**Background**
University and company research groups need oxide and nitride films a few nanometres thick, grown one molecular layer at a time on a single wafer. Production tools are too large and costly for them. They need a thermal atomic layer deposition system that rolls into an ordinary laboratory and runs from its existing services.

**Goals**
- Coat one silicon wafer, 200 mm x 0.725 mm, at up to 350 °C.
- Thickness within 2% across the wafer; at least 10 nm of oxide an hour.
- Three precursors, at least 40 ml each, kept at up to 180 °C; doses down to 30 ms.
- Base pressure under 0.01 mbar.
- One person loads the wafer by hand, standing, at a height of 700 to 950 mm. Opening or closing the chamber takes at most 50 N.
- Dosing stops if the chamber is open or the extraction fails, even if the controller hangs.

**Constraints**
- Passes a 900 mm doorway end first. At most 1450 mm long and 1400 mm high, with everything that projects. At most 150 kg without the pump. Moved on its own wheels.
- One supply: 220 V, 50 to 60 Hz, 20 A, through an IEC 60309 inlet (2P+E, 32 A). It also feeds the pump and chiller, which draw 7.5 A together.
- Laboratory connections: KF25 to a pump of 25 m³/h; nitrogen at 2 bar in 1/4 inch tube; air at 5 bar and water at 1 l/min, both in 6 mm tube; a 100 mm extraction duct.
- Precursors include trimethylaluminium and water vapour.
- 40 systems a year, at a production cost of no more than 30,000 euros each.

The designer's answer:

## What the brief loads

Air presses on the chamber with 0.101 N/mm². Over a seal 260 mm square that is 6.8 kN. On an uneven floor two diagonal castors can carry all 150 kg, so each needs a 75 kg rating, as the chosen ones have. Heat flows from a 350 °C wafer toward rubber seals, an operator and electrics.

## Where the electrics go

The mounting plate is 445 x 639 mm. The open lid's handle reaches about 1153 mm, so a plate above it would end near 1.79 m, against a limit of 1.4 m. Under the reactor there are only 614 mm between the rails, and the hot cylinders hang there. I put the electrics in a tower on the right, behind a steel partition. The cabinet becomes 1130 x 600 mm and stands 1250 mm high on its castors.

## A small hot chamber, loaded by hand

| Choice | Taken | Alternative | Why it loses |
|---|---|---|---|
| Chamber | flat, gas crosses the wafer diagonally, about 0.9 l | tube, 210 bore x 250 | 8.7 l to purge twice a cycle |
| Gas inlet | in the fixed base | showerhead in the lid | hot precursor lines would have to hinge |
| Loading | hinged lid | load lock | a second chamber and gate valve, against the cost aim |
| Lid seal | two rings, pumped gap | one ring | the full air pressure acts across the only seal |
| Dosing | valve swept beside its seat | two-port valve and a tee | a weld end some 40 mm long stays as a dead leg |

The base is milled from 316L plate, 280 mm square. Its floor is 6 mm thick over a 214 mm cavity: 0.287 x 0.101 x 214² / 6² = 37 MPa. Doubled at the stem's hole that is 74 MPa, which 316L bears: even at 300 °C it yields only above 100 MPa. The lid is 12.7 mm thick and 8.7 mm in its recess, which gives 18 MPa by the same formula.

Two 4 mm cords lie in grooves 3 mm deep, so a metal stop limits their squeeze to 25%. The gap between them is pumped, so the inner ring faces only foreline pressure. The hinge pin floats 0.8 mm in upright slots, so the lid can settle nearly level on both rings. Water runs in drilled ways inside the lid; solid metal parts it from the vacuum.

Two 150 N gas springs carry part of the 7 kg lid. Starting to lift takes (69 N x 157 mm - 300 N x 14 mm) / 325 mm = 20 N at the handle. Pulling it down from upright takes about 26 N.

## Heating the wafer, not the cabinet

The chuck is a 208 mm disc with an 800 W element brazed into its back. Even if black, its two faces at 350 °C would radiate only 0.55 kW, even to walls at 20 °C. The element's rings lie closer at the rim, which loses most heat. Alumina feet stand the chuck 2 mm off the floor. The reactor rests on steatite washers on a 12.7 mm aluminium deck. How warm the FKM seals get, against some 200 °C, has yet to be worked out.

## Short doses and no back-flow

A 32 mm piston less its 6 mm stem gives 388 N at 5 bar. The spring gives 200 N shut: 25 N/mm x 8 mm. So air opens the valve, and lost air shuts it. The lift is 0.5 mm; at an expected 80 mm/s it takes 6 ms. Gaskets with 0.3 mm orifices feed carrier gas past each seat and keep vapour out of the carrier manifold. The three bodies share one heated aluminium block.

Each cylinder holds about 50 ml: a 22 mm bore, 131 mm deep.

## Stopping the dose without software

The front button, door switch, temperature limiter, extraction switch and vacuum switch lie in series with one relay's coil. Only that relay's contact feeds the pulse valves' pilots.

## Materials and processes at 40 a year

The cost aim rules out dies and moulds. Apart from one circuit board, everything is cut, bent, machined or bought.

| Pieces | Material | Process | What it asks of the shape |
|---|---|---|---|
| Posts, rails | S235 tube, 38 x 38 x 2 | sawn, welded | mitred corners |
| Tabs, castor pads | S235 | laser, tapped | flat outlines |
| Panels, door, floors | DC01, 1.21 to 1.9 mm | laser, folded | relieved corners, inside radius of one thickness |
| Reactor's guard | 304, 1.21 mm | laser, folded | notches for forks and hinge, holes for the gas springs' posts |
| Deck | 6061-T6 | routed | blind threads from below, and from above for the guard |
| Reactor base, lid | 316L | milled | round inner corners |
| Chuck plate | 316L | milled, brazed | pocket cut after brazing |
| Ports, trap, cylinders | 316L | turned | round steps |
| Manifolds, gas tubes | 316L tube | sawn or bent | 20 mm bends, flat-floored sockets |
| Forks, hinge arm and clevis | 304 | milled | screws along the prongs |
| Pulse valves | 316L, PFA, 17-4PH, 6061-T6 | turned, milled | seat staked in a pocket |

For the frame, take half of 150 kg at the middle of one bottom rail, 1034 mm between castors. The bending stress is 190 Nm / 3160 mm³ = 60 MPa.

Castors, door hinges, latch, gas springs, wafer tweezers, heaters, sensors, seals, face-seal fittings, flow controller, most KF25 parts and all controls but the valve driver board are bought.

## Order of assembly

1. Weld and coat the frame. Fit the castors, the partition built up on the bench, and the deck.
2. Bolt down the reactor base and seal its edge against spilt water. Fit the guard round it, then chuck, rings, lid, gas springs and clamps.
3. Hang the outlet manifold, pulse valves, heated block and carrier manifold. Clamp up the exhaust.
4. Fit the mounting plate, wired on the bench, then the looms, screen and tower rear panel.
5. Close the tower. Fit the cylinders through the front opening, then the door and the left end panel.

## Check against the brief

| Target | Verdict |
|---|---|
| Doorway 900, length 1450, height 1400 mm | met: about 845, 1290 and 1250, with castor pedals turned outward, rear shelf and gas leads |
| 150 kg | to be tested: estimates run from 135.5 to 148.5 kg, with 0.5 kg for the reactor's guard |
| 200 mm wafer | met: the pocket is 200.8 mm |
| 350 °C | to be tested; 800 W is installed |
| 2% thickness, 10 nm an hour | to be tested |
| Three precursors, 40 ml | met: about 50 ml each |
| Sources at 180 °C | to be tested; their heaters are rated for 200 °C; whether vapour condenses on the 150 °C wall or the cooler lid must be worked out |
| 30 ms doses | to be tested |
| 0.01 mbar | to be tested |
| Loading height | met: 818 mm |
| 50 N at the chamber | to be tested: by calculation 20 N to lift and 26 N to pull shut, without the rings' stick and the force to turn the knobs |
| Dosing interlock | lost extraction: met by the wiring. Open lid: not shown, as a running pump holds some 25 mbar across the trap's six 6 mm holes, more when film clogs it, and the vacuum switch is set at 50; a lid switch must join the chain |
| 20 A supply | met: 2340 W of heaters draw 10.6 A, the controls 0.7 A, pump and chiller 7.5 A; together 18.8 A, or 19.9 A with the heaters 10% over |
| Laboratory connections | met: each has its fitting |
| Trimethylaluminium, water vapour | to be tested: metal and PFA carry them to the chamber; how long its FKM rings last isn't shown |
| 30,000 euros | not costed: every part must be priced before release; the hand-loaded lid and tool-free sheet metal serve it |

These weak spots all stay open; the first two set the guard, the tweezers and the castors' places, and still need their trials:
- The reactor's wall runs near 150 °C, and the chuck is loaded hot. Four folded strips of stainless sheet stand on the deck round the wall, 4 mm off it, so that no finger fits between. The wall's top 3 mm, its last 5 mm outside each fork, the forks, the hinge and the gas springs' posts stay bare, so the operator needs gloves. These parts need covers, or the buyer's consent to gloves, which isn't in yet. How warm the guard gets is to be tested. Long wafer tweezers are to be packed with every machine, to keep hands out of the hot chamber, but aren't in the model yet; they reach only some 6 mm under the wafer's edge, so whether they lift it safely is to be tried.
- IEC 61010-1 asks that 250 N doesn't tip the machine. Castors set wholly under the frame, braked and trailing inward, would stand 226 mm from the middle, and 1329 N x 226 / 1250 = 240 N at the top rail would tip it. So their pads reach 28 mm out in front and behind, and the wheels stand at 254 mm: 1329 N x 254 / 1250 = 270 N. The open lid, 69 N moved some 170 mm back, leaves 261 N, and only if the rest weighs evenly front and rear: a centre of mass 10 mm off would use up the margin, so it must be worked out; a 250 N pull must still be tried with lid and door open. The machine must be pushed at deck height and parked with the wheels trailing outward.
- The trap takes only part of the surplus precursor, so the pump needs its own inlet trap. It isn't in the model; the buyer must be asked to fit one.
- Whether air pressure and the two knobs bring the lid fully onto its metal stop is to be tested. First the force to squeeze the rings must be worked out; if it tops 6.8 kN and the knobs' pull, they must be softer.

design.py (build123d, millimetres) builds the pieces and their assembly, and ends with product, the parts list, where each made piece names the folder of its shop programs. Its other words: bodies: what moves as one, the first standing still; joins: how the copies of a body hold; joints: a tree, each at 0 in the pose drawn; stops: copies that meet at the end of a range; loops: pins that close a linkage; springs: their two ends; order: each copy with the way it comes from, and how far; show: about six seconds of the product at work; yearly: how many are made in a year; spec: the ratings, loads, sizes and flows of such a product; drives: what moves each axis; tools: tool points with their payload; harnesses: wires and cables with their ends, holds and runs, cut to length. Part 1 of 7:

FILE: design.py
"""Thermal atomic layer deposition system for one 200 mm wafer.

The origin is on the floor under the frame's front left corner: x to the right, y to the rear, z up.
"""

from collections import Counter, namedtuple
from math import acos, atan2, copysign, cos, degrees, hypot, radians, sin, tan

from build123d import *


X, Y, Z, ORIGIN = Vector(1, 0, 0), Vector(0, 1, 0), Vector(0, 0, 1), Vector(0, 0, 0)
UP = (Align.CENTER, Align.CENTER, Align.MIN)
CUT = Mode.SUBTRACT
SIDES = (-1, 1)
PITCH = {3: 0.5, 4: 0.7, 5: 0.8, 6: 1, 8: 1.25}
CLEAR = {3: 3.4, 4: 4.5, 5: 5.5, 6: 6.6}
SINK = {4: 7.4, 6: 11}
CLINCH, WASHER_T = {3: 4.2, 4: 5.4}, {4: 0.9, 5: 1.1, 6: 1.2, 8: 1.4}  # holes of the self-clinching nuts; serrated lock washers
NUT_FLATS = 30

# ---------------------------------------------------------------- Sizes: cabinet
WIDTH, DEPTH, HEIGHT = 1130, 600, 1250
BAY_W, BAY_TOP, FRAME_Z = 605, 785, 95
TUBE, TUBE_WALL, TUBE_R = 38, 2, 3
RIVET_NUT_D, RIVET_NUT_HEAD, TUBE_VENT = 9, 10, 4
PANEL_T, DOOR_T, FLOOR_T, TAB_T, PAD_T, DECK_T, RATING_T = 1.21, 1.52, 1.9, 4.76, 9.53, 12.7, 0.46
SILL_Z, LINTEL_Z, EAVE_Z, DECK_Z = FRAME_Z + TUBE, BAY_TOP - TUBE, HEIGHT - TUBE, BAY_TOP + DECK_T
SIDE_OPEN, BAY_OPEN, TOWER_OPEN = DEPTH - 2 * TUBE, BAY_W - TUBE, WIDTH - BAY_W - 2 * TUBE
BAY_X, TOWER_X, MID_Y, BAY_Z = (TUBE + BAY_W) / 2, (BAY_W + WIDTH) / 2, DEPTH / 2, (FRAME_Z + BAY_TOP) / 2
GAP, PANEL_FOLD, FLOOR_FOLD, TAB = 1.5, 14, 20, 20
VENT_COUNT, VENT_PITCH, VENT_LONG, VENT_WIDE, VENT_LEAN, VENT_EDGE = 23, 18.8, 41, 4, 15, 75
FRONT_BACK, FRONT_SCREW_IN, LEDGE_W = 15, 7, 18
STRIP_Z, STRIP_H, STRIP_GAP = 840, 83, 0.6
DECK_SCREWS = [(x, y) for x in (120, 560) for y in (TUBE + TAB / 2, DEPTH - TUBE - TAB / 2)]
DECK_WINDOW, DECK_WINDOW_R, DECK_THREAD = 250, 50, 7.5
DECK_EDGE = 0.5
INSULATOR_D, INSULATOR_T, INSULATOR_SEAT = 22, 3, 2.5
SHELF_X, SHELF_W = 170, 300
SHELF_OUT, SHELF_NOSE, SHELF_PLAY, SHELF_SCREWS = 157, 22, 1, (-135, 0, 135)  # the play is over a castor pad

PAD_L, PAD_W = 90, 80
CASTOR_IN, CASTOR_HOLES, CASTOR_PLATE_T = (48, 12), (61.5, 51.5), 2.5  # the pads reach out in front and behind, against tipping
WHEEL_D, WHEEL_W, HUB_D, TYRE_KEY, CASTOR_TRAIL = 63, 30, 48, 2, 34
CASTOR_Z = FRAME_Z - PAD_T
AXLE, PEDAL_PIN = Vector(CASTOR_TRAIL, 0, WHEEL_D / 2 - CASTOR_Z), Vector(70, 0, -30)
CASTOR_TURNS = (135, 236, 75, 85)

DOOR_W, DOOR_H, DOOR_FOLD = BAY_OPEN - 2 * GAP, LINTEL_Z - SILL_Z - 2 * GAP, 18
LEAF_W, LEAF_H, LEAF_T, LEAF_HOLE, HINGE_SPAN = 28, 60, 6, 17, 440
LATCH_X, LATCH_Z, LATCH_W, LATCH_H, LATCH_DROP, LEVER_W = 553, 517.5, 28, 113, 33.5, 17
LEVER_PIN, LATCH_BACK, STRAP_Y = Vector(0, -3, 4.5), 12, -60
CAM_PLAY, CAM_T = 0.8, 3  # room for the fold's scatter and four coats of powder
CAM_BACK = DOOR_FOLD + TAB_T + CAM_PLAY
KEEPER_W, KEEPER_H, SWITCH_UP = 26, 110, 40
STIFFENER_IN, STIFFENER_W, STIFFENER_BOX, STIFFENER_FOOT = 5, 36, 30, 13

SCREEN_Z, SCREEN_W, SCREEN_H, SCREEN_PROUD = 1065, 330, 225, 7
SCREEN_CUT, BEZEL_H, GLASS = (316, 211), 181, (291, 162)
BUTTON_Z, USB_X, USB_HOLES = 917.5, 1017, [(-12, -9.5), (12, 9.5)]
OUTLET_Y, OUTLET_ZS, OUTLET, OUTLET_T, OUTLET_SCREWS = 483, (322, 415, 508), 81, 26, 60
RATING_Y, RATING_Z = 485, 579
SERVICE_Z, AIR_Y, CARRIER_Y, VENT_Y = 171, 90, 208, 487
FAN_Z, FAN_HOLES, ISOLATOR_Z, MAINS_Z, REAR_SCREWS = 1080, 105, 860, 230, 58
EXTRACT_X, EXTRACT_Z, EXTRACT_D = 420, 640, 100
SHROUD_D, SHROUD_L = 57, 46  # IEC 60309 inlet, 32 A

# ---------------------------------------------------------------- Sizes: reactor, from the middle of its footprint
REACTOR = Vector(320, 292, DECK_Z + INSULATOR_T - INSULATOR_SEAT)
BLOCK, BLOCK_R, BASE_H, RIM_H, LID_T, FOOT_H, FOOT = 280, 3, 32.5, 31, 12.7, 1.5, 30
HALF, LID_TOP = BLOCK / 2, BASE_H + LID_T
CAVITY, CAVITY_R, CAVITY_Z = 214, 16, 7.5
RINGS, CORD, GROOVE_W, GROOVE_H, LAND = {"inner": (228, 14), "outer": (260, 16)}, 4, 5.2, 3, 4.5
RECESS, RECESS_H, RECESS_R, LINER_T, LINER_Z, LINER_SCREWS = 206, 4, 60, 0.91, 3, 184
THREAD_DEPTH = {"liner": 6, "clip": 5.5, "base": 10, "fork": 9, "clevis": 11, "strut": 9.5, "shoe": 8, "shoe clamp": 11, "reflector": 6, "water": 6, "sensor": 7.5}
STEM_HOLE, FOOT_D, NOTCH_D, MOAT_H, BLEED_D, BLEED_DROP = 18, 8, 5, 0.8, 3, 37.5
BLEED_TILT, BLEED_SPOT_D, BLEED_SPOT_H = 25, 5, 1.5
MOAT, MOAT_R, MOAT_W, LID_MOAT_H, POST_AT = 244, 10, 9, 0.5, 119
WATER_D, BYPASS_D, WATER_Z, WATER_PLUG_L, LID_SENSOR = 5, 3.5, 6, 17, Vector(110, HALF, LID_T / 2)
SEALANT, SEALANT_W, LID_LEAD_HOLE = 274, 2, Vector(55, 185)
BASE_BOLTS, PORT_AT, PORT_SPIGOT = 244, 88, 27
WALL_HEATER, WALL_HEATER_R, WALL_HEATER_D, HEATER_LEGS, CLIP_AT = 240, 35, 6.5, 30, 111.5
CLIP_ALONG, WALL_SENSOR, SENSOR_D = 50, Vector(132, 0, 16), 1.5
CHUCK_D, CHUCK_T, CHUCK_GAP, COVER_T, CHUCK_FEET = 208, 9.5, 2, 1.9, 160
WAFER_D, WAFER_T, POCKET_H = 200, 0.725, 0.7  # SEMI M1 wafer
COVER_Z = CAVITY_Z + CHUCK_GAP
CHUCK_Z = COVER_Z + COVER_T
ELEMENT_D, ELEMENT_BEND, ELEMENT_LAP, CHUCK_SENSOR = 3, 9, 12, Vector(-4.2, 0, 7)
ELEMENT_RINGS = (24, 35, 46, 62, 78, 92, 99)
STEM_D, STEM_WALL, STEM_L, COUPLING_Z, COUPLING_THREAD = 12.7, 0.9, 90, -55, (24, 1.5)  # quick coupling for 12.7 tube
STEM_LEAD, STEM_LEAD_ANGLE, STEM_TIP_R, STEM_BLEND_R = 1.5, 15, 0.2, 2  # lead-in for a 2.5 cord, ISO 3601-2
BREATHER, BREATHER_R, BREATHER_W, BREATHER_H = 144, 10, 2, 0.3
POCKET_D, TWEEZER_AT, TWEEZER_TURN, TWEEZER_W, TWEEZER_H = WAFER_D + 0.8, 99, 225, 11.1, 2.2
PIVOT, PIVOT_D, ARM_W, CLEVIS_W, HEEL, LID_SWING = Vector(0, HALF + 17, 25), 8, 27, 58, 14, 90
CLEVIS_SCREWS, CLEVIS_SCREW_DROP, CLEVIS_SINK, CLEVIS_EDGE, ARM_SCREWS = 43, 12, 10, 4, 16
PIVOT_SLOT, LID_FLOAT = 8.05, 0.8
FORK_AT, FORK_W, FORK_L, FORK_SLOT, FORK_H, FORK_SCREWS, FORK_GRIP = 121, 28, 30, 10, 12, 19, 5
FORK_CLEAR = 4.3  # ISO 273 fine: the shank keeps the head off the wall of its counterbore
SWING_OUT, SWING_Z, SWING_L, SWING_THREAD, EYE_D, SWING_PIN = 15, RIM_H - FORK_H / 2, 47, 28, 13, 5
LID_FORK_WEB, BASE_FORK_WEB = SWING_OUT - 8 / 2, 4.5
KNOB_D, KNOB_L, KNOB_HEAD, KNOB_EDGE, KNOB_NECK, COLLAR_D, COLLAR_L, THRUST_T, KNOB_TURNS = 42, 32, 14, 1, 22, 27, 4, 2.5, 5
KNOB_THREAD, THRUST_SEAT, THRUST_L, THRUST_BORE = 25, 12, 10, 8.5
HANDLE_SPAN, HANDLE_OUT, HANDLE_D = 120, 28, 10
HANDLE_R = 15
BALL_LOW, BALL_HIGH, SPACER_L = Vector(0, 129, 15.5), Vector(0, -10.5, BASE_H + LID_T / 2), 16
STRUT_L, STRUT_STROKE, STRUT_BODY, STRUT_END, BALL_RISE, BALL_D = 185, 60, 90, 16, 9, 8
STRUT_SEAT, STRUT_THREAD = Vector(STRUT_END, 0, BALL_RISE), 7
WALL_GUARD_GAP, WALL_GUARD_H, WALL_GUARD_FOOT, WALL_GUARD_SCREW_OUT, WALL_GUARD_SCREWS, WALL_GUARD_EYE = 4, 30, 16, 9, 180, 14

# ---------------------------------------------------------------- Sizes: gas delivery
GAS_TUBE, GAS_WALL, GAS_BORE, GAS_BEND, SOCKET_D, SOCKET = 6.35, 0.9, 4.6, 20, 6.4, 3
SEAL_D, SEAL_PITCH, BEAD_D, GASKET_T, GLAND_L = 14.29, 1.411, 7.85, 0.7, 43  # 1/4 face seal, 9/16-18
HEADER_D, HEADER_BORE, HEADER_L, HEADER_SEAT, LINE_PITCH, ORIFICE_D = 12.7, 6.7, 170, 4, 70, 0.3
VALVE, VALVE_FACE, SWEEP_AT, LIFT, PULSE_LIFT = 28, 10, 6, 0.8, 0.5
SEAT_Z, DIAPHRAGM_T, DIAPHRAGM_SPAN, BONNET_Z, NECK_Z = 16.4, 0.3, 17.5, 25, 49
STEM_SEAL_D, SPIGOT_L, PISTON_D = 9.2, 2, 31.7
BARREL_D, BARREL_BORE, BARREL_Z, BARREL_TOP, PISTON_Z, PISTON_T = 40, 32, 42, 98, 59, 8
BODY_THREAD, NECK_THREAD, CAP_THREAD, GUIDE_D, SEAT_D, SEAT_BORE, SWEEP_D = (26, 1.5), (12, 1), (34, 1), 6, 7, 4, 3.2
SEAT_FLOOR, SEAT_RIM, SEAT_POCKET, LIP_H, STAKE_D, STAKE_H = 13, 15.6, 7.6, 0.6, 8.2, 0.4
PISTON_GROOVE, PISTON_PINS, STEM_SLOT = 28.6, [Vector(side * 5.5, 0, PISTON_T) for side in SIDES], 1.2
AIR_PORT, AIR_PORT_L, AIR_FLAT_TOP = Vector(BARREL_D / 2 - 1, 0, 54), 11, 61
SPRING_D, SPRING_WIRE, SPRING_COILS, SPRING_FREE, SPRING_L = 22, 2.8, 3, 31, 23
SHOE_L, SHOE_H, SHOE_BACK, SHOE_SCREW_Z, CARTRIDGE_AT = 200, 22, -22, -6, 11
SHOE_SCREWS = (-92, -22, 22, 92)
CARTRIDGE_D, SHOE_NOTCH, CUT_OUT_SCREWS = 6.5, 10, 24
REFLECTOR_T, REFLECTOR_GAP, REFLECTOR_SCREWS = 0.61, 5, 104
LINE_VALVE_L, LINE_VALVE_AXIS, LINE_VALVE_TOP, LINE_VALVE_HOLES = 57, 11.2, 57, [(-9, -9), (9, 9)]
MFC_L, MFC_AXIS, MFC_HOLES = 124, 12.7, [(-34.5, -9), (34.5, 9)]  # MFC foot
HAT_W, HAT_FOOT = 40, 20
BOTTLE_D, BOTTLE_BORE, BOTTLE_L, BOTTLE_DEPTH, BOTTLE_CAP = 25.4, 22, 140, 131, 8  # 50 ml
JACKET_D, LAGGED_T = 46, 10
RACK_W, RACK_H, RACK_BACK, RACK_TIP, RACK_FOOT, RACK_SLOT, RACK_BAR_W, RACK_SCREWS = 90, 210, 118, 108, 100, JACKET_D + 1, 20, (60, 70)
HANGER_W, HANGER_FOOT, HANGER_SCREWS, HANGER_SLOT = 30, 35, 16, 7.5
GLAND_D, NUT_CORNERS, NUT_BACK, LINE_VALVE_W = 8.9, 22, 9.5, 28.5

# ---------------------------------------------------------------- Sizes: exhaust
KF_D, KF_RIM, KF_RECESS, KF_RECESS_H, KF_TUBE, KF_BORE, KF_WEB, KF_LEG, KF_STUB = 40, 3, 26.2, 2.5, 28, 24, 3.9, 50, 15  # KF25
PUMP_PORT, PIPE_BEND = Vector(0, 680, 236), 56
HOSE_L, HOSE_D, TAPE_T, STOP_LIFT, STOP_D, STOP_H, TRAP_L, PIPE_SCREWS = 250, 32, 3, 8, 43, 167, 30, 76
PORT_BORE, TRAP_SEAT, TRAP_DEPTH, TRAP_D, TRAP_FOOT, TRAP_GAP, TRAP_STEM, TRAP_PROUD = 22, 24, 34.5, 23, 1.5, 2, 6, 14
TRAP_HOLE, TRAP_HOLES_R, FOIL_TURNS, FOIL_T = 6, 7.3, 8, 0.1
CLAMP_D, CLAMP_H, CLAMP_HINGE, CLAMP_BOLT = 55, 16, Vector(-34, 0, 0), Vector(35.5, 0, 0)

# ---------------------------------------------------------------- Sizes: air and electrics
PILOTS, PILOT_PITCH, PILOT_SCREWS, PILOT_AT = 6, 16, 112, Vector(BAY_W, 150, 520)
REGULATOR_AT, REGULATOR_SCREWS, REGULATOR_MIDDLE, REGULATOR_PORTS = Vector(BAY_W, 150, 300), 56, Vector(0, -32, 30), 68
AIR_BORE, AIR_SEAT, PILOT_INLET, PILOT_SOCKET = 4, 14, Vector(0, -22, 13), Vector(28, -54, 36)
PLATE_AT, PLATE_W, PLATE_H, PLATE_T = Vector(TOWER_X, 400, 454.5), 445, 639, 2.28
RAIL_L, RAIL_H, RAIL_SCREWS = 390, 7.5, 360
CONTROL_ROW, POWER_ROW, RELAY_ROW, TERMINAL_ROW, SHORT_RAIL_X, SHORT_RAIL_L = 185, 15, -120, -240, 60, 300
DUCT_ROWS, DUCT_W, DUCT_H, DUCT_WALL, DUCT_PITCH, DUCT_SLOT, DUCT_SILL = (280, 90, -60, -180), 25, 80, 1.5, 12.5, 6.5, 10
FIELD_X, FIELD_ROW, FIELD_L = 5 * DUCT_PITCH, -305, 280  # the duct under the terminals, for the mains wires from the bay
RISER_OUT, RISER_ROW, RISER_L = 209, 50, 490
# The fingers that are broken out where a cable leaves a duct, counted from its middle, in its lower (-1) and upper (1) wall
TOP_DUCT_GAPS, SIGNAL_DUCT_GAPS = {-1: (-14, -8, -7, -5, -3, 0)}, {-1: (-10, -2), 1: (-13, -11, -10, -8, -7, -5, -3, -1, 0)}
RELAYS, RELAY_PITCH, RELAY_HOLES = 7, 54, 47.6
# Groups of rail terminals from left to right. Each clamp takes one wire; a bridge joins each group, and their rail the earth terminals
PLAIN, FUSED, HEAVY_FUSED = ["Terminal"], ["Fuse terminal"], ["Heater fuse terminal"]
CHAIN_STRIP = {"button": FUSED, "on": 3 * PLAIN, "door": PLAIN, "door 0V": PLAIN, "heat": 2 * PLAIN, "draught": 2 * PLAIN, "dose": 2 * PLAIN}
SUPPLY_STRIP = {"fan": FUSED, "0V": 8 * PLAIN, "24V": 5 * PLAIN}
PILOT_STRIP = {"pulse": PLAIN}
MAINS_STRIP = {"header": FUSED, "exhaust": 4 * FUSED, "chuck": HEAVY_FUSED, "wall": HEAVY_FUSED, "valves": FUSED, "source": 3 * FUSED,
               "jacket 1": FUSED, "jacket 2": FUSED, "jacket 3": FUSED, "outlets": PLAIN, "N": 15 * ["Neutral terminal"], "PE": 12 * ["Earth terminal"]}
GROUPS = CHAIN_STRIP | SUPPLY_STRIP | PILOT_STRIP | MAINS_STRIP
TERMINAL_W, BREAKER_W, POLE_D, POLE_DEPTH, POLE_UNDER, BRIDGE_PIN, BRIDGE_PIN_L = 6.2, 17.8, 4, 6, 10, 2.5, 14
COMB_PIN_L, POLE_SCREW_L, CAGE_W, CAGE_H = 14, 6, 7, 5
STUD_L, STUD_FLANGE, WIDE_FLANGE, STUD_SEAT, LUG_T, LUG_END = 12, 6.5, 12, 1, 1.7, Vector(16, 0, 3)
BOARD_X, BOARD_ROW, BOARD, BOARD_HOLES, BOARD_T, STANDOFF = -150, -250, (110, 70), (102, 62), 1.6, 12
POLE_PITCH, POLE_ROW, SUPPLY_X, DRIVERS_X = 5, 29, -35, 14
DRIVER_XS = [DRIVERS_X + (2 * k + 1 - PILOTS) * POLE_PITCH for k in range(PILOTS)]
HEATER_LOOM, SIGNAL_LOOM, CONDUIT, MAINS_LOOM, FAN_LOOM, AIR_LINE, PILOT_TUBE = 12, 14.5, 13, 10, 4, 6, 4
BAND_T, SHORT_PILLAR, LONG_PILLAR, STUD_IN, TIE_EYE, TIE_H = 0.8, 20, 50, 10, 15, 6
CABLE_GLANDS, GLAND_THREAD, LOCK_NUT_H = {12: (15, 18), 25: (29, 26)}, 8, 5  # EN 62444, pitch 1.5: flats and height of each thread
HEATER_SOCKET, SENSOR_SOCKET = (16, 19, 12), (12, 15, 4)  # thread, flats, height of the mouth
M12_MOUTH, PLUG_DEPTH = 8.2, 10
RJ45, USB_A, USB_B, SUPPLY_HEADER, D_SUB = (11.9, 6.9, 14), (12.5, 5.1, 12), (8.5, 7.8, 9), (10.4, 8.4, 8), (16.9, 8.4, 6)  # mouths: wide, high, deep
SCREEN_PORTS, CONTROLLER_PORT = {SUPPLY_HEADER: Vector(-110, -60, -38), RJ45: Vector(-70, -60, -38), USB_A: Vector(90, -60, -38)}, Vector(-35, 10, 70)
BUTTON_BACK, BUTTON_TABS, GAUGE_L, MFC_TOP = 34, 8, 85, 115
FAN_W, FAN_T, GUARD_T = 120, 25, 3
DRAUGHT_AT, DRAUGHT_D, DRAUGHT_H, DRAUGHT_SCREWS, DRAUGHT_TABS = Vector(BAY_W, 450, 530), 58, 32, 70, 10
DRAUGHT_PORT, NIPPLE_D, NIPPLE_L = Vector(0, DRAUGHT_D / 2, 11.5), 3, 9
WIRE_D = {0.25: 1.45, 0.5: 1.7, 0.75: 2.3, 1.5: 3, 2.5: 3.7, 4: 4.2}  # over the insulation, for each section in mm2
PT100_CABLE, COUPLE_CABLE, GAUGE_CABLE, FLOW_CABLE, DOOR_CABLE, TWIN_CABLE, PILOT_CABLE, HEATER_CORD, PATCH_CABLE, USB_CABLE = 3.2, 2.4, 4.3, 4.6, 4.3, 4.7, 6, 5.6, 5.5, 4.5
LID_LEAD, SWITCH_CABLE, SWITCH_L, SWITCH_TABS, DOOR_SWITCH_L = 2, 3.6, 65, 10, 30


# ================================================================ Features
def place(origin, z=Z, x=None):
    """A place whose z and x axes point as given."""
    return Plane(origin, x_dir=x, z_dir=z).location


def on_wall(origin, outward):
    """A place on an upright face: z outward, y up."""
    return place(origin, outward, Z.cross(outward))


def seen_from(where, point):
    """A point of the machine in the coordinates of a place."""
    return Plane(where).to_local_coords(Vector(point))


def spot(where, x=0, y=0, z=0):
    """A point of a place in the coordinates of the machine."""
    return (where * Pos(x, y, z)).position


def toward(where, axis):
    return spot(where, *axis) - where.position


def corners(w, h=None, z=0):
    return [Vector(i * w / 2, j * (h or w) / 2, z) for j in SIDES for i in SIDES]


def block(xs, ys, zs, mode=Mode.ADD):
    with Locations((min(xs), min(ys), min(zs))):
        Box(*(abs(b - a) for a, b in (xs, ys, zs)), align=Align.MIN, mode=mode)


def rod(d, length, way, *starts, mode=Mode.ADD):
    with Locations(*[place(start, way) for start in starts or [ORIGIN]]):
        Cylinder(d / 2, length, align=UP, mode=mode)


def drill(d, depth, way, *starts):
    rod(d, depth, way, *starts, mode=CUT)


def core(d, pitch=None):
    """The drill for a thread."""
    return round(d - (pitch or PITCH[d]) + 0.01, 1)


def point_length(d):
    """Of a 118 degree drill."""
    return d / 2 / tan(radians(59))


def tap(d, depth, way, *starts):
    """Blind threads, their core holes two pitches deeper."""
    drill(d, depth, way, *starts)
    drill(core(d), depth + 2 * PITCH[d], way, *starts)


def passage(d, depth, way, start):
    """A blind drilling that ends in the drill's point."""
    drill(d, depth, way, start)
    with Locations(place(Vector(start) + way * depth, way)):
        Cone(d / 2, 0, point_length(d), align=UP, mode=CUT)


def socket_mouth(size, where):
    """The hollow that takes a plug, which comes out along the place's z."""
    with Locations(where):
        Box(*size, align=(Align.CENTER, Align.CENTER, Align.MAX), mode=CUT)


def m12_connector(where):
    """Male and A-coded, IEC 61076-2-101; its mouth is at the place."""
    outward = toward(where, Z)
    drill(M12_MOUTH, PLUG_DEPTH, -outward, spot(where))
    rod(1, PLUG_DEPTH - 2, outward, *[spot(where, *pin) for pin in (*corners(3.5, z=-PLUG_DEPTH), Z * -PLUG_DEPTH)])


def lead_in(piece, size, *rims):
    """Chamfers round edges about the z axis, each given as (diameter, z)."""
    circles = piece.edges().filter_by(GeomType.CIRCLE)
    chamfer([edge for d, z in rims for edge in circles if abs(2 * edge.radius - d) + (edge.arc_center - Z * z).length < 0.01], size)


def turned(*profile, mode=Mode.ADD):
    """A profile of (diameter, z) revolved about z."""
    with BuildSketch(Plane.XZ) as section:
        Polygon(*[(d / 2, z) for d, z in profile], align=None)
    revolve(section.sketch, Axis.Z, mode=mode)


def stepped(z, *steps, mode=Mode.ADD):
    """Round steps on the z axis from z on, each (diameter, the z where it ends)."""
    profile = [(0, z)]
    for d, end in steps:
        profile += [(d, profile[-1][1]), (d, end)]
    turned(*profile, (0, steps[-1][1]), mode=mode)


def hexagon(flats, z0, z1, mode=Mode.ADD):
    with BuildSketch(Plane.XY.offset(z0)) as outline:
        RegularPolygon(flats / 2, 6, major_radius=False)
    extrude(outline.sketch, z1 - z0, mode=mode)


def turned_hexagon(flats, z0, z1):
    """Hexagon bar with its corners chamfered at both ends."""
    land, wide, drop = 0.98 * flats, 1.18 * flats, 0.06 * flats
    hexagon(flats, z0, z1)
    turned((0, z0), (land, z0), (wide, z0 + drop), (wide, z1 - drop), (land, z1), (0, z1), mode=Mode.INTERSECT)


def slab(w, h, r, z0, z1, mode=Mode.ADD, at=(0, 0)):
    """A rectangle with round corners, from z0 to z1."""
    with BuildSketch(Plane.XY.offset(z0)) as outline:
        with Locations(at):
            RectangleRounded(w, h, r)
    extrude(outline.sketch, z1 - z0, mode=mode)


def obround(length, w, turn, z0, z1, *middles, mode=Mode.ADD):
    with BuildSketch(Plane.XY.offset(z0)) as outline:
        with Locations(*middles):
            SlotOverall(length, w, rotation=turn)
    extrude(outline.sketch, z1 - z0, mode=mode)


def band(side, r, w, z0, z1, mode=Mode.ADD):
    """A band w wide along a square with round corners."""
    with BuildSketch(Plane.XY.offset(z0)) as outline:
        RectangleRounded(side + w, side + w, r + w / 2)
        RectangleRounded(side - w, side - w, r - w / 2, mode=CUT)
    extrude(outline.sketch, z1 - z0, mode=mode)


def prism(plane, points, wide, r=0, mode=Mode.ADD):
    """An outline on a plane, extruded evenly to both sides."""
    with BuildSketch(plane) as outline:
        Polygon(*points, align=None)
        if r:
            fillet(outline.vertices(), r)
    extrude(outline.sketch, wide / 2, both=True, mode=mode)


def folded(plane, points, t, wide):
    """Sheet whose middle runs through the points, bent to an inside radius of one thickness."""
    with BuildSketch(plane) as section:
        with BuildLine():
            FilletPolyline(*points, radius=1.5 * t)
        trace(line_width=t)
    extrude(section.sketch, wide / 2, dir=plane.z_dir, both=True)


def swept(path, d, bore=0):
    with BuildSketch(Plane(path @ 0, z_dir=path % 0)) as section:
        Circle(d / 2)
        if bore:
            Circle(bore / 2, mode=CUT)
    sweep(section.sketch, path)


def bent(points, r, d, bore=0):
    """Rod or tube through the points, bent to a centre-line radius r."""
    with BuildLine() as path:
        FilletPolyline(*points, radius=r)
    swept(path.wire(), d, bore)


def tray(w, h, t, fold, ear=0, turns=(0, 90, 180, 270)):
    """A panel with its face on z = 0 and its edges folded back; ears are flat corners that take the screws."""
    root = 2.5 * t
    if ear:
        slab(w, h, 1, -t, 0)
    else:
        block((root - w / 2, w / 2 - root), (root - h / 2, h / 2 - root), (-t, 0))
    for turn in turns:
        along, out = (w, h / 2) if turn % 180 == 0 else (h, w / 2)
        length = along - 2 * (ear or root)
        if ear:
            with Locations(Rot(0, 0, turn) * Pos(0, out, 0)):
                Box(length + 2 * t, 2 * root, 4 * t, mode=CUT)  # bend reliefs
        folded(Plane.YZ.rotated((0, 0, turn)), [(out - root, -t / 2), (out - t / 2, -t / 2), (out - t / 2, -fold)], t, length)


# ================================================================ Places: cabinet
FACE_YS = (TUBE / 2, DEPTH - TUBE / 2)
LEFT_X, MIDDLE_X, RIGHT_X = TUBE / 2, BAY_W + TUBE / 2, WIDTH - TUBE / 2
CROSS_RAILS = [(x, z) for z in (FRAME_Z, LINTEL_Z) for x in (LEFT_X, MIDDLE_X, RIGHT_X)] + [(MIDDLE_X, EAVE_Z), (RIGHT_X, EAVE_Z)]


def opening(x, y, outward, w, z0, z1):
    return on_wall((x, y, (z0 + z1) / 2), outward), w, z1 - z0


OPENINGS = {
    "End panel-1": opening(0, MID_Y, -X, SIDE_OPEN, SILL_Z, LINTEL_Z),
    "Tower left panel-1": opening(BAY_W, MID_Y, -X, SIDE_OPEN, DECK_Z + GAP, EAVE_Z),
    "Upper right panel-1": opening(WIDTH, MID_Y, X, SIDE_OPEN, BAY_TOP, EAVE_Z),
    "Lower right panel-1": opening(WIDTH, MID_Y, X, SIDE_OPEN, SILL_Z, LINTEL_Z),
    "Bay rear panel-1": opening(BAY_X, DEPTH, Y, BAY_OPEN, SILL_Z, LINTEL_Z),
    "Tower rear panel-1": opening(TOWER_X, DEPTH, Y, TOWER_OPEN, SILL_Z, EAVE_Z),
    "Partition-1": opening(BAY_W, MID_Y, -X, SIDE_OPEN, SILL_Z, LINTEL_Z),
}
PANEL_AT = {name: where for name, (where, _, _) in OPENINGS.items()}
PANEL_SHEET = {name: FLOOR_T if name in ("Partition-1", "Bay rear panel-1") else PANEL_T for name in OPENINGS}  # these two carry units and the pump pipe
PANEL_SCREWS = [(name, where * Pos(corner)) for name, (where, w, h) in OPENINGS.items() for corner in corners(w - TAB, h - TAB)]

ROOF_AT = Pos(TOWER_X, MID_Y, HEIGHT)
ROOF_STUDS = [ROOF_AT * place(corner, -Z, X) for corner in corners(TOWER_OPEN - TAB, SIDE_OPEN - TAB, -PANEL_T)]

FRONT_W = TOWER_OPEN - 2 * GAP
FRONTS = {  # lower edge, upper edge, rows of screws
    "Lower front panel-1": (SILL_Z + GAP, STRIP_Z - STRIP_H / 2 - STRIP_GAP, 3),
    "Name strip-1": (STRIP_Z - STRIP_H / 2, STRIP_Z + STRIP_H / 2, 2),
    "Screen panel-1": (STRIP_Z + STRIP_H / 2 + STRIP_GAP, EAVE_Z - GAP, 2),
}
FRONT_AT = {name: on_wall((TOWER_X, FRONT_BACK, (z0 + z1) / 2), -Y) for name, (z0, z1, _) in FRONTS.items()}
FRONT_SCREWS = [(name, Vector(TOWER_X + side * (FRONT_W / 2 - FRONT_SCREW_IN), FRONT_BACK, z0 + FRONT_SCREW_IN + row * (z1 - z0 - 2 * FRONT_SCREW_IN) / (rows - 1)))
                for name, (z0, z1, rows) in FRONTS.items() for row in range(rows) for side in SIDES]
SCREEN_AT = on_wall((TOWER_X, FRONT_BACK, SCREEN_Z), -Y)
BUTTON_AT = on_wall((TOWER_X, FRONT_BACK, BUTTON_Z), -Y)
USB_AT = on_wall((USB_X, FRONT_BACK, BUTTON_Z), -Y)
OUTLETS_AT = [on_wall((0, OUTLET_Y, z), -X) for z in OUTLET_ZS]
BULKHEADS_AT = [on_wall((0, y, SERVICE_Z), -X) for y in (CARRIER_Y, VENT_Y)]
AIR_INLET_AT = on_wall((0, AIR_Y, SERVICE_Z), -X)
FAN_AT, ISOLATOR_AT, MAINS_AT = (on_wall((TOWER_X, DEPTH, z), Y) for z in (FAN_Z, ISOLATOR_Z, MAINS_Z))
REAR_UNIT_SCREWS = [*[FAN_AT * Pos(corner) for corner in corners(FAN_HOLES)], *[ISOLATOR_AT * Pos(side * REAR_SCREWS / 2, 0) for side in SIDES],
                    *[MAINS_AT * Pos(corner) for corner in corners(REAR_SCREWS)]]
EXTRACT_AT = on_wall((EXTRACT_X, DEPTH, EXTRACT_Z), Y)
SHELF_BOLTS = [Vector(SHELF_X + x, DEPTH, FRAME_Z + TUBE / 2) for x in SHELF_SCREWS]

CASTORS_AT = [Pos(x, y, CASTOR_Z) for y in (CASTOR_IN[1], DEPTH - CASTOR_IN[1]) for x in (CASTOR_IN[0], WIDTH - CASTOR_IN[0])]
FORKS_AT = [where * Rot(0, 0, turn) for where, turn in zip(CASTORS_AT, CASTOR_TURNS)]

DOOR_AT = on_wall((BAY_X, 0, BAY_Z), -Y)
HINGES = [Vector(TUBE, -LEAF_T, BAY_Z + side * HINGE_SPAN / 2) for side in SIDES]
POST_HOLES, DOOR_HOLES = ([hinge + Vector(way * LEAF_HOLE, LEAF_T, side * LEAF_HOLE) for hinge in HINGES for side in SIDES] for way in SIDES)
POST_NUTS = [(hole.Z - FRAME_Z, TUBE / 2, hole.X) for hole in POST_HOLES]
RAIL_NUTS = [(bolt.X, TUBE / 2, TUBE / 2) for bolt in SHELF_BOLTS]
LATCH_AT = on_wall((LATCH_X, 0, LATCH_Z), -Y)
KEEPER_AT = on_wall((BAY_W - KEEPER_W / 2, DOOR_FOLD + TAB_T, LATCH_Z), -Y)
STIFFENER_AT = DOOR_AT * Pos(STIFFENER_IN - DOOR_W / 2, 0, -DOOR_T)

# ================================================================ Places: reactor
BASE_AT, LID_AT = Pos(REACTOR), Pos(REACTOR + Z * BASE_H)
WALL_GUARDS_AT = [BASE_AT * Rot(0, 0, turn) for turn in (0, 90, 180, 270)]  # front, right, rear, left
WALL_GUARD_HOLES = [Vector(side * WALL_GUARD_SCREWS / 2, -HALF - WALL_GUARD_GAP - WALL_GUARD_SCREW_OUT, DECK_Z - REACTOR.Z) for side in SIDES]
PIVOT_AT = Pos(REACTOR + PIVOT)
INLET, OUTFLOW = Vector(PORT_AT, -PORT_AT, 0), Vector(-PORT_AT, PORT_AT, 0)
CLIPS = [Rot(0, 0, turn) * Pos(CLIP_AT, -CLIP_ALONG, FOOT_H - DOOR_T) for turn in (0, 90, 180, 270)]
FEET = [spot(Rot(0, 0, turn), CHUCK_FEET / 2, 0, CAVITY_Z - CHUCK_GAP) for turn in (90, 210, 330)]
FORK_HOLES = [side * FORK_AT + way * FORK_SCREWS / 2 for side in SIDES for way in SIDES]
NOTCHES = [Vector(0, -side / 2 + way * 3, BASE_H) for (side, _), way in zip(RINGS.values(), SIDES)]
BLEED_END, BLEED_WAY = Vector(-35, 109.5, FOOT_H + SOCKET), -Z.rotate(Axis.X, -BLEED_TILT)
BLEED = BLEED_END + BLEED_WAY * (BASE_H - MOAT_H - BLEED_END.Z) / BLEED_WAY.Z  # in the moat's floor
BLEED_L = round((BLEED_END - BLEED).length) + 1
BLEED_KNEE = BLEED_END - Z * BLEED_DROP
BLEED_SIDE = (Vector(BLEED_END.X, BLEED_END.Y) - OUTFLOW).normalized()
WATER_POSTS = [Vector(side * POST_AT, POST_AT, LID_T) for side in SIDES]
WATER_MOUTHS = [*[(Vector(side * POST_AT, HALF, WATER_Z), -Y) for side in SIDES], *[(Vector(HALF, side * POST_AT, WATER_Z), -X) for side in SIDES]]
WATER_WAYS = [  # bore, depth, way, mouth; the short rear way is narrow, so that most of the water goes round the front
    *[(WATER_D, HALF + POST_AT + 2, way, mouth) for mouth, way in WATER_MOUTHS[:3]],
    *[(d, HALF + side * POST_AT + 2, way, mouth) for mouth, way in WATER_MOUTHS[3:] for d, side in zip((WATER_D, BYPASS_D), SIDES)]]
SWINGS = [REACTOR + Vector(side * FORK_AT, -HALF - SWING_OUT, SWING_Z) for side in SIDES]
KNOB_Z = LID_TOP - SWING_Z + KNOB_TURNS * PITCH[8] + THRUST_T
KNOB_RIM = KNOB_Z + KNOB_L - KNOB_EDGE
SWING = degrees(acos((DECK_Z - SWINGS[0].Z) / hypot(KNOB_RIM, KNOB_D / 2)) - atan2(KNOB_D / 2, KNOB_RIM))  # slack knobs lie on the deck
BOLTS_AT = [Pos(pin) * Rot(SWING, 0, 0) for pin in SWINGS]
STRUT_WAY = (BALL_HIGH - BALL_LOW).normalized()
LOW_STUDS, HIGH_STUDS = ([place(REACTOR + ball + X * side * (HALF + SPACER_L), X * side, way) for side in SIDES]
                         for ball, way in ((BALL_LOW, STRUT_WAY), (BALL_HIGH, -STRUT_WAY)))

# ================================================================ Places: gas delivery
WELD_END = GLAND_L - SOCKET  # from a body's face to the bead of its welded end
BRANCH = HEADER_SEAT + GLAND_L + GASKET_T  # from a header's axis to the bead that it meets
INLET_TIP = REACTOR + INLET + Z * (FOOT_H - WELD_END)
OUTLET_HEADER = INLET_TIP - Z * BRANCH
VALVES = [OUTLET_HEADER + Vector(k * LINE_PITCH, 0, -BRANCH - WELD_END - VALVE / 2) for k in (-1, 0, 1)]
VALVES_AT = [place(middle, -Y, Z) for middle in VALVES]
CARRIER_HEADER = VALVES[1] + Vector(0, VALVE / 2 + WELD_END + BRANCH, SWEEP_AT)
HAND_VALVES = [middle - Z * (VALVE / 2 + WELD_END + GASKET_T + LINE_VALVE_L / 2) for middle in VALVES]
BOTTLES = [middle - Z * (LINE_VALVE_L / 2 + GASKET_T + WELD_END + BOTTLE_CAP) for middle in HAND_VALVES]
RACK_AT = Pos(BOTTLES[1].X, BOTTLES[1].Y, SILL_Z)
RACK_FEET = [corner + X * (RACK_BACK - RACK_FOOT / 2 - 10) for corner in corners(*RACK_SCREWS, TAB_T)]
RACK_BAR_Y = -(RACK_SLOT + RACK_BAR_W) / 2
RACK_BAR_HOLES = [Vector(side * LINE_PITCH / 2, RACK_BAR_Y, RACK_H) for side in SIDES]
SHOES_AT = [VALVES_AT[1] * Rot(0, 0, turn) for turn in (0, 180)]
HANGER_AT = spot(SHOES_AT[0], CARTRIDGE_AT, -SHOE_L / 2, SHOE_SCREW_Z)
CUT_OUT_AT = SHOES_AT[0] * place((CARTRIDGE_AT, SHOE_L / 2, SHOE_SCREW_Z), Y, Z)

REFLECTOR_HOLES = [Vector(SHOE_H, side * REFLECTOR_SCREWS / 2, SHOE_SCREW_Z) for side in SIDES]
REFLECTOR_POSTS = [where * place(hole, X) for where in SHOES_AT for hole in REFLECTOR_HOLES]
HANGER_BOLTS = [Vector(HANGER_AT.X + HANGER_FOOT - 10, HANGER_AT.Y + side * HANGER_SCREWS / 2, BAY_TOP) for side in SIDES]
BULKHEAD_SEAT = 12
LINE_VALVES = [Vector(BULKHEAD_SEAT + GLAND_L + GASKET_T + LINE_VALVE_L / 2, y, SERVICE_Z) for y in (CARRIER_Y, VENT_Y)]
MFC = LINE_VALVES[0] + X * (LINE_VALVE_L / 2 + 2 * (GASKET_T + GLAND_L) + MFC_L / 2)
SEALS = {  # each face seal: at the male bead, z toward the gland
    "inlet": [place(INLET_TIP, -Z, X)],
    "outlet": [place(middle + Z * (VALVE / 2 + WELD_END), Z, X) for middle in VALVES],
    "sweep": [place(middle + Vector(0, VALVE / 2 + WELD_END, SWEEP_AT), Y, X) for middle in VALVES],
    "source": [place(middle + Z * LINE_VALVE_L / 2, Z, X) for middle in HAND_VALVES],
    "bottle": [place(middle - Z * LINE_VALVE_L / 2, -Z, X) for middle in HAND_VALVES],
    "supply": [place(middle - X * LINE_VALVE_L / 2, -X, Y) for middle in LINE_VALVES],
    "spool": [place(LINE_VALVES[0] + X * LINE_VALVE_L / 2, X, Y), place(MFC - X * MFC_L / 2, -X, Y)],
    "feed": [place(MFC + X * MFC_L / 2, X, Y), place(LINE_VALVES[1] + X * LINE_VALVE_L / 2, X, Y)],
}
ALL_SEALS = [(name, where) for name, places in SEALS.items() for where in places]
# Orifices in the three sweep seals hold the carrier header above the peak of a pulse, so no vapour flows back into it.
# A fourth behind the vent valve passes 2 slm, and fills the reactor in half a minute.
THROTTLED = [*SEALS["sweep"], SEALS["feed"][1]]
FULL_BORE = [where for _, where in ALL_SEALS if where not in THROTTLED]
FEEDS = [spot(where, z=GASKET_T + GLAND_L) for where in SEALS["feed"]]
STANDS = [*LINE_VALVES, MFC]

# ================================================================ Places: exhaust
KF_STEP = 2 * KF_LEG + KF_WEB
LOW_ELBOW = Vector((REACTOR + OUTFLOW).X - KF_STEP, (REACTOR + OUTFLOW).Y, PUMP_PORT.Z)
HOSE = LOW_ELBOW + Z * (KF_LEG + KF_WEB)
HIGH_ELBOW = HOSE + Z * (HOSE_L + KF_WEB + KF_LEG)
STOP_VALVE = HIGH_ELBOW + X * KF_STEP
CROSS = STOP_VALVE + Z * KF_STEP
PORT_FACE = CROSS + Z * (KF_LEG + KF_WEB)
PORT_L = REACTOR.Z + CAVITY_Z - PORT_FACE.Z
PIPE_FACE = LOW_ELBOW + Y * (KF_LEG + KF_WEB)
STOP_AT = place(STOP_VALVE + Z * KF_LEG, -Z, -X)
GAUGE_AT = place(CROSS - X * (KF_LEG + KF_WEB), -X, Y)
VACUUM_SWITCH_AT = place(CROSS - Y * (KF_LEG + KF_WEB), -Y, X)
PORT_TAP = BLEED_SIDE * KF_TUBE / 2 + Z * (REACTOR + BLEED_KNEE - PORT_FACE).Z
PIPE_PLATE_AT = on_wall((LOW_ELBOW.X, DEPTH, PUMP_PORT.Z), Y)
KF_JOINTS = [place(middle + way * KF_STEP / 2, way, bolt) for middle, way, bolt in (
    (CROSS, Z, -Y), (CROSS, -X, -Y), (CROSS, -Z, Y), (STOP_VALVE, -X, -Y), (HIGH_ELBOW, -Z, -Y), (LOW_ELBOW, Z, -Y), (LOW_ELBOW, Y, X), (CROSS, X, -Y),
    (CROSS, -Y, -Z))]

# ================================================================ Places: air and electrics
AIR_PORTS = [where * place(AIR_PORT, X) for where in VALVES_AT] + [Pos(middle + Z * LINE_VALVE_TOP) for middle in LINE_VALVES] + [STOP_AT * Pos(0, 0, STOP_H)]
PILOT_PLACE, REGULATOR_PLACE, DRAUGHT_PLACE = (on_wall(middle, -X) for middle in (PILOT_AT, REGULATOR_AT, DRAUGHT_AT))
AIR_UNIT_SCREWS = [where * Pos(side * span / 2, 0, t) for where, span, t in (
    (PILOT_PLACE, PILOT_SCREWS, 4), (REGULATOR_PLACE, REGULATOR_SCREWS, 2), (DRAUGHT_PLACE, DRAUGHT_SCREWS, 3)) for side in SIDES]
REGULATOR_OUT, REGULATOR_IN = (spot(REGULATOR_PLACE, *(REGULATOR_MIDDLE + X * side * REGULATOR_PORTS / 2)) for side in SIDES)
PLATE = on_wall(PLATE_AT, -Y)
PLATE_HOLES = corners(TOWER_OPEN - TAB, 2 * (PLATE_AT.Z - SILL_Z) - TAB)
RAIL_ROWS = (CONTROL_ROW, POWER_ROW)
RAIL_HOLES = [(side * RAIL_SCREWS / 2, row) for row in RAIL_ROWS for side in SIDES] + [(SHORT_RAIL_X + side * (SHORT_RAIL_L / 2 - 15), TERMINAL_ROW) for side in SIDES]
CONTROL_RISER, MAINS_RISER = RISERS = [side * RISER_OUT for side in SIDES]
DUCTS_AT, RISERS_AT = [PLATE * Pos(0, row) for row in DUCT_ROWS], [PLATE * Pos(x, RISER_ROW) * Rot(0, 0, 90) for x in RISERS]
CROSS_DUCTS = ("Top duct-1", "Signal duct-1", "Wire duct-1", "Wire duct-2")
FIELD_AT = PLATE * Pos(FIELD_X, FIELD_ROW)
DUCT_HOLES = [*[(side * RAIL_SCREWS / 2, row) for row in DUCT_ROWS for side in SIDES], *[(x, RISER_ROW + side * (RISER_L / 2 - 15)) for x in RISERS for side in SIDES],
              *[(FIELD_X + side * (FIELD_L / 2 - 15), FIELD_ROW) for side in SIDES]]
EARTHS = {  # each stud's place, its lug toward x
    "Mounting plate-1": PLATE * place((140, PLATE_H / 2 - 12, 0), Z, X),
    "Tower floor-1": place((TOWER_X + 130, 255, SILL_Z), Z, X),
    "Rear rail-1": place((TOWER_X + 150, DEPTH - TUBE + STUD_IN, SILL_Z), Z, -X),
    "Tower rear panel-1": MAINS_AT * place((0, 60, -PANEL_T), -Z, -X),
    "End panel-1": place((PANEL_T, 420, 265), X, Y),
    "Reactor base-1": BASE_AT * place((60, 40, FOOT_H), -Z, X),
    "Valve hanger-1": place(HANGER_AT + Vector(FLOOR_T, 0, 35), X, Y),
    "Hinge post-1": place((TUBE - STUD_IN, TUBE, BAY_Z), Y, -Z),
    "Door-1": place((135, DOOR_T, BAY_Z), Y, -Z),
}
RELAY_XS = [(k - (RELAYS - 1) / 2) * RELAY_PITCH for k in range(RELAYS)]
RELAY_SCREWS = [(x, RELAY_ROW + side * RELAY_HOLES / 2) for x in RELAY_XS for side in SIDES]
BOARD_POSTS = [corner + Vector(BOARD_X, BOARD_ROW) for corner in corners(*BOARD_HOLES)]
TERMINALS = sum(GROUPS.values(), [])
BREAKERS = ("Heater breaker", "Branch breaker", "Main breaker")
RAIL_UNITS = {  # width, height, depth, height of the nose, depth of the shoulders, poles
    "Controller": (110, 100, 70, 60, 55, 16),
    "Analogue module": (45, 100, 70, 60, 55, 12),
    "Power supply": (40, 125, 113, 110, 72, 3),
    "Temperature limiter": (45, 90, 105, 50, 70, 9),
    "Contactor": (45, 85, 97, 51, 68, 4),
    "Line relay": (22.5, 90, 98, 55, 55, 2),
    "Dosing relay": (22.5, 90, 85, 50, 50, 2),
    **dict.fromkeys(("Heater breaker", "Branch breaker"), (BREAKER_W, 85, 68, 45, 44, 1)),
    "Main breaker": (2 * BREAKER_W, 85, 68, 45, 44, 2),
    **dict.fromkeys(TERMINALS, (TERMINAL_W, 48, 42, 33, 31.5, 1)),
    "Rail end clamp": (8, 44, 28, 30, 22, 0),
}
ROWS = {  # the middle of each row and its units from left to right, packed between two end clamps
    "DIN rail-1": ((0, CONTROL_ROW), sum(CHAIN_STRIP.values(), []) + ["Analogue module"] * 3 + ["Controller", "Power supply"]),
    "DIN rail-2": ((0, POWER_ROW), sum(SUPPLY_STRIP.values(), []) + ["Dosing relay", "Temperature limiter", "Line relay", "Line relay", "Contactor",
                                                                     "Heater breaker", "Branch breaker", "Branch breaker", "Main breaker"]),
    "Terminal rail-1": ((SHORT_RAIL_X, TERMINAL_ROW), sum(PILOT_STRIP.values(), []) + ["Rail end clamp"] + sum(MAINS_STRIP.values(), [])),  # a third clamp parts 24 V from mains
}


def packed_rows():
    """The places of each kind of unit, and the copies on each rail."""
    places, copies = {name: [] for name in RAIL_UNITS}, {rail: [] for rail in ROWS}
    for rail, ((middle, row), units) in ROWS.items():
        names = ["Rail end clamp", *units, "Rail end clamp"]
        widths = [RAIL_UNITS[name][0] for name in names]
        for k, name in enumerate(names):
            places[name].append(PLATE * Pos(middle + sum(widths[:k]) + (widths[k] - sum(widths)) / 2, row, RAIL_H))
            copies[rail].append(f"{name}-{len(places[name])}")
    return places, copies


def pole_mouth(name, k, side):
    """Where a wire enters pole k of a rail unit, on top (1) or below (-1)."""
    w, h, _, _, shoulder, poles = RAIL_UNITS[name]
    return Vector((k - (poles - 1) / 2) * w / poles, side * h / 2, shoulder - POLE_UNDER)


def pole_screws(name):
    """Where a rail unit's terminal screws go into its shoulders."""
    _, h, _, nose, shoulder, poles = RAIL_UNITS[name]
    return [Vector(pole_mouth(name, k, side).X, side * (h + nose) / 4, shoulder) for side in SIDES for k in range(poles)]


def clip_eye(d):
    """The middle of a P-clip's loop, from its screw."""
    return Vector(d / 2 + 8, 0, d / 2 + BAND_T)


def clip_on(d, point, outward, across):
    """The place of a P-clip whose loop lies round a point."""
    return place(point, outward, across) * Pos(-clip_eye(d))


def clip_over(d, point, outward, across):
    """The place of a P-clip on a weld stud, its loop over a point of a face."""
    return clip_on(d, Vector(point) + outward * (STUD_SEAT + clip_eye(d).Z), outward, across)


Tie = namedtuple("Tie", "host where pillar d")


def tie_on(host, u, v, across, d, pillar=0):
    """A tie mount whose saddle lies over a point of the deck, the partition, the mounting plate or a floor, for a bundle d across."""
    point, outward = {"Deck-1": ((u, v, BAY_TOP), -Z), "Partition-1": ((BAY_W, u, v), -X), "Mounting plate-1": ((u, PLATE_AT.Y, v), -Y)}.get(host, ((u, v, SILL_Z), Z))
    return Tie(host, place(point, outward, across) * Pos(-TIE_EYE, 0, pillar), pillar, d)


def mounts_on(host):
    return [tie.where for tie in TIES.values() if tie.host == host]


ON_RAIL, RAIL_COPIES = packed_rows()
TERMINALS_AT = [ON_RAIL[name][TERMINALS[:k].count(name)] for k, name in enumerate(TERMINALS)]
TERMINAL_COPIES = [f"{name}-{TERMINALS[:k].count(name)}" for k, name in enumerate(TERMINALS, 1)]
FIRST = {name: sum(map(len, list(GROUPS.values())[:k])) for k, name in enumerate(GROUPS)}  # each group's first terminal
BRIDGES = {"Two-way bridge": ("heat", "draught", "dose"), "Terminal bridge": ("on", "source"), "Four-way bridge": ("exhaust",), "Five-way bridge": ("24V",),
           "Eight-way bridge": ("0V",), "Neutral bridge": ("N",)}
BREAKER_SCREWS = [where * Pos(top + Z * (POLE_SCREW_L + POLE_D / 2 - POLE_UNDER - 0.02)) for name in BREAKERS for where in ON_RAIL[name] for top in pole_screws(name)]

# Lanes in the bay: heaters hang on short pillars and signals on long ones, so that they cross 30 apart
AIR_LANE, SOCKET_LANE, HEATER_LANE, CONDUIT_LANE, SIGNAL_LANE, FLOW_LANE, LID_LANE = 232, 270, 308, 346, 355, 370, 375  # y at the partition
PULSE_LANE, VALVE_LANE, REAR_HEATER_LANE, REAR_SIGNAL_LANE, REAR_CONDUIT_LANE = 126, 168, 440, 485, 535  # y
HEATER_X, SIGNAL_X, SWITCH_X, CONDUIT_X = BAY_W - SHORT_PILLAR - TIE_H - HEATER_LOOM / 2, BAY_W - LONG_PILLAR - TIE_H - 6, 120, 550
LOW_Z, FLOW_Z, PILOT_Z, LID_GLAND_Z, FRONT_SIGNAL_Z, SIGNAL_Z = 166, 215, 400, 512, 580, PLATE_AT.Z + DUCT_ROWS[1]  # the signals enter in line with the second duct
PILOT_X, PILOT_Y, LOOM_TIE_X, FAN_LEAD_X = TOWER_X + BOARD_X + DRIVERS_X, PILOT_AT.Y - PILOT_SOCKET.X, 690, TOWER_X - 50
JACKET_CORDS = [top + Vector(0, JACKET_D / 2, -45) for top in BOTTLES]
SOURCE_CORDS = [middle + Y * (LINE_VALVE_AXIS + LAGGED_T) for middle in HAND_VALVES]
CYLINDER_SENSORS = [*[cord + Z * 25 for cord in JACKET_CORDS], SOURCE_CORDS[1] + Z * 18]
SOCKET_DROPS = (60, 30, 0)  # each socket under its lead's root, so that the three lines' leads pass one another
HEATER_SOCKETS = [on_wall((BAY_W, SOCKET_LANE, round(cord.Z) - drop), -X) for cord, drop in zip(JACKET_CORDS + SOURCE_CORDS, 2 * SOCKET_DROPS)]
SENSOR_SOCKETS = [on_wall((BAY_W, SIGNAL_LANE, round(root.Z) - drop), -X) for root, drop in zip(CYLINDER_SENSORS, 2 * SOCKET_DROPS)]
GLANDS = {name: (place((BAY_W + FLOOR_T, y, z), X, Z), thread, bore) for name, y, z, thread, bore in (  # their caps are in the tower
    ("Heater gland", HEATER_LANE, LOW_Z, 25, HEATER_LOOM), ("Conduit gland", CONDUIT_LANE, LOW_Z, 25, CONDUIT), ("Signal gland", SIGNAL_LANE, SIGNAL_Z, 25, SIGNAL_LOOM),
    ("Flow cable gland", FLOW_LANE, FLOW_Z, 12, FLOW_CABLE), ("Pilot cable gland", PILOT_Y, PILOT_Z, 12, PILOT_CABLE), ("Lid cable gland", LID_LANE, LID_GLAND_Z, 12, LID_LEAD))}
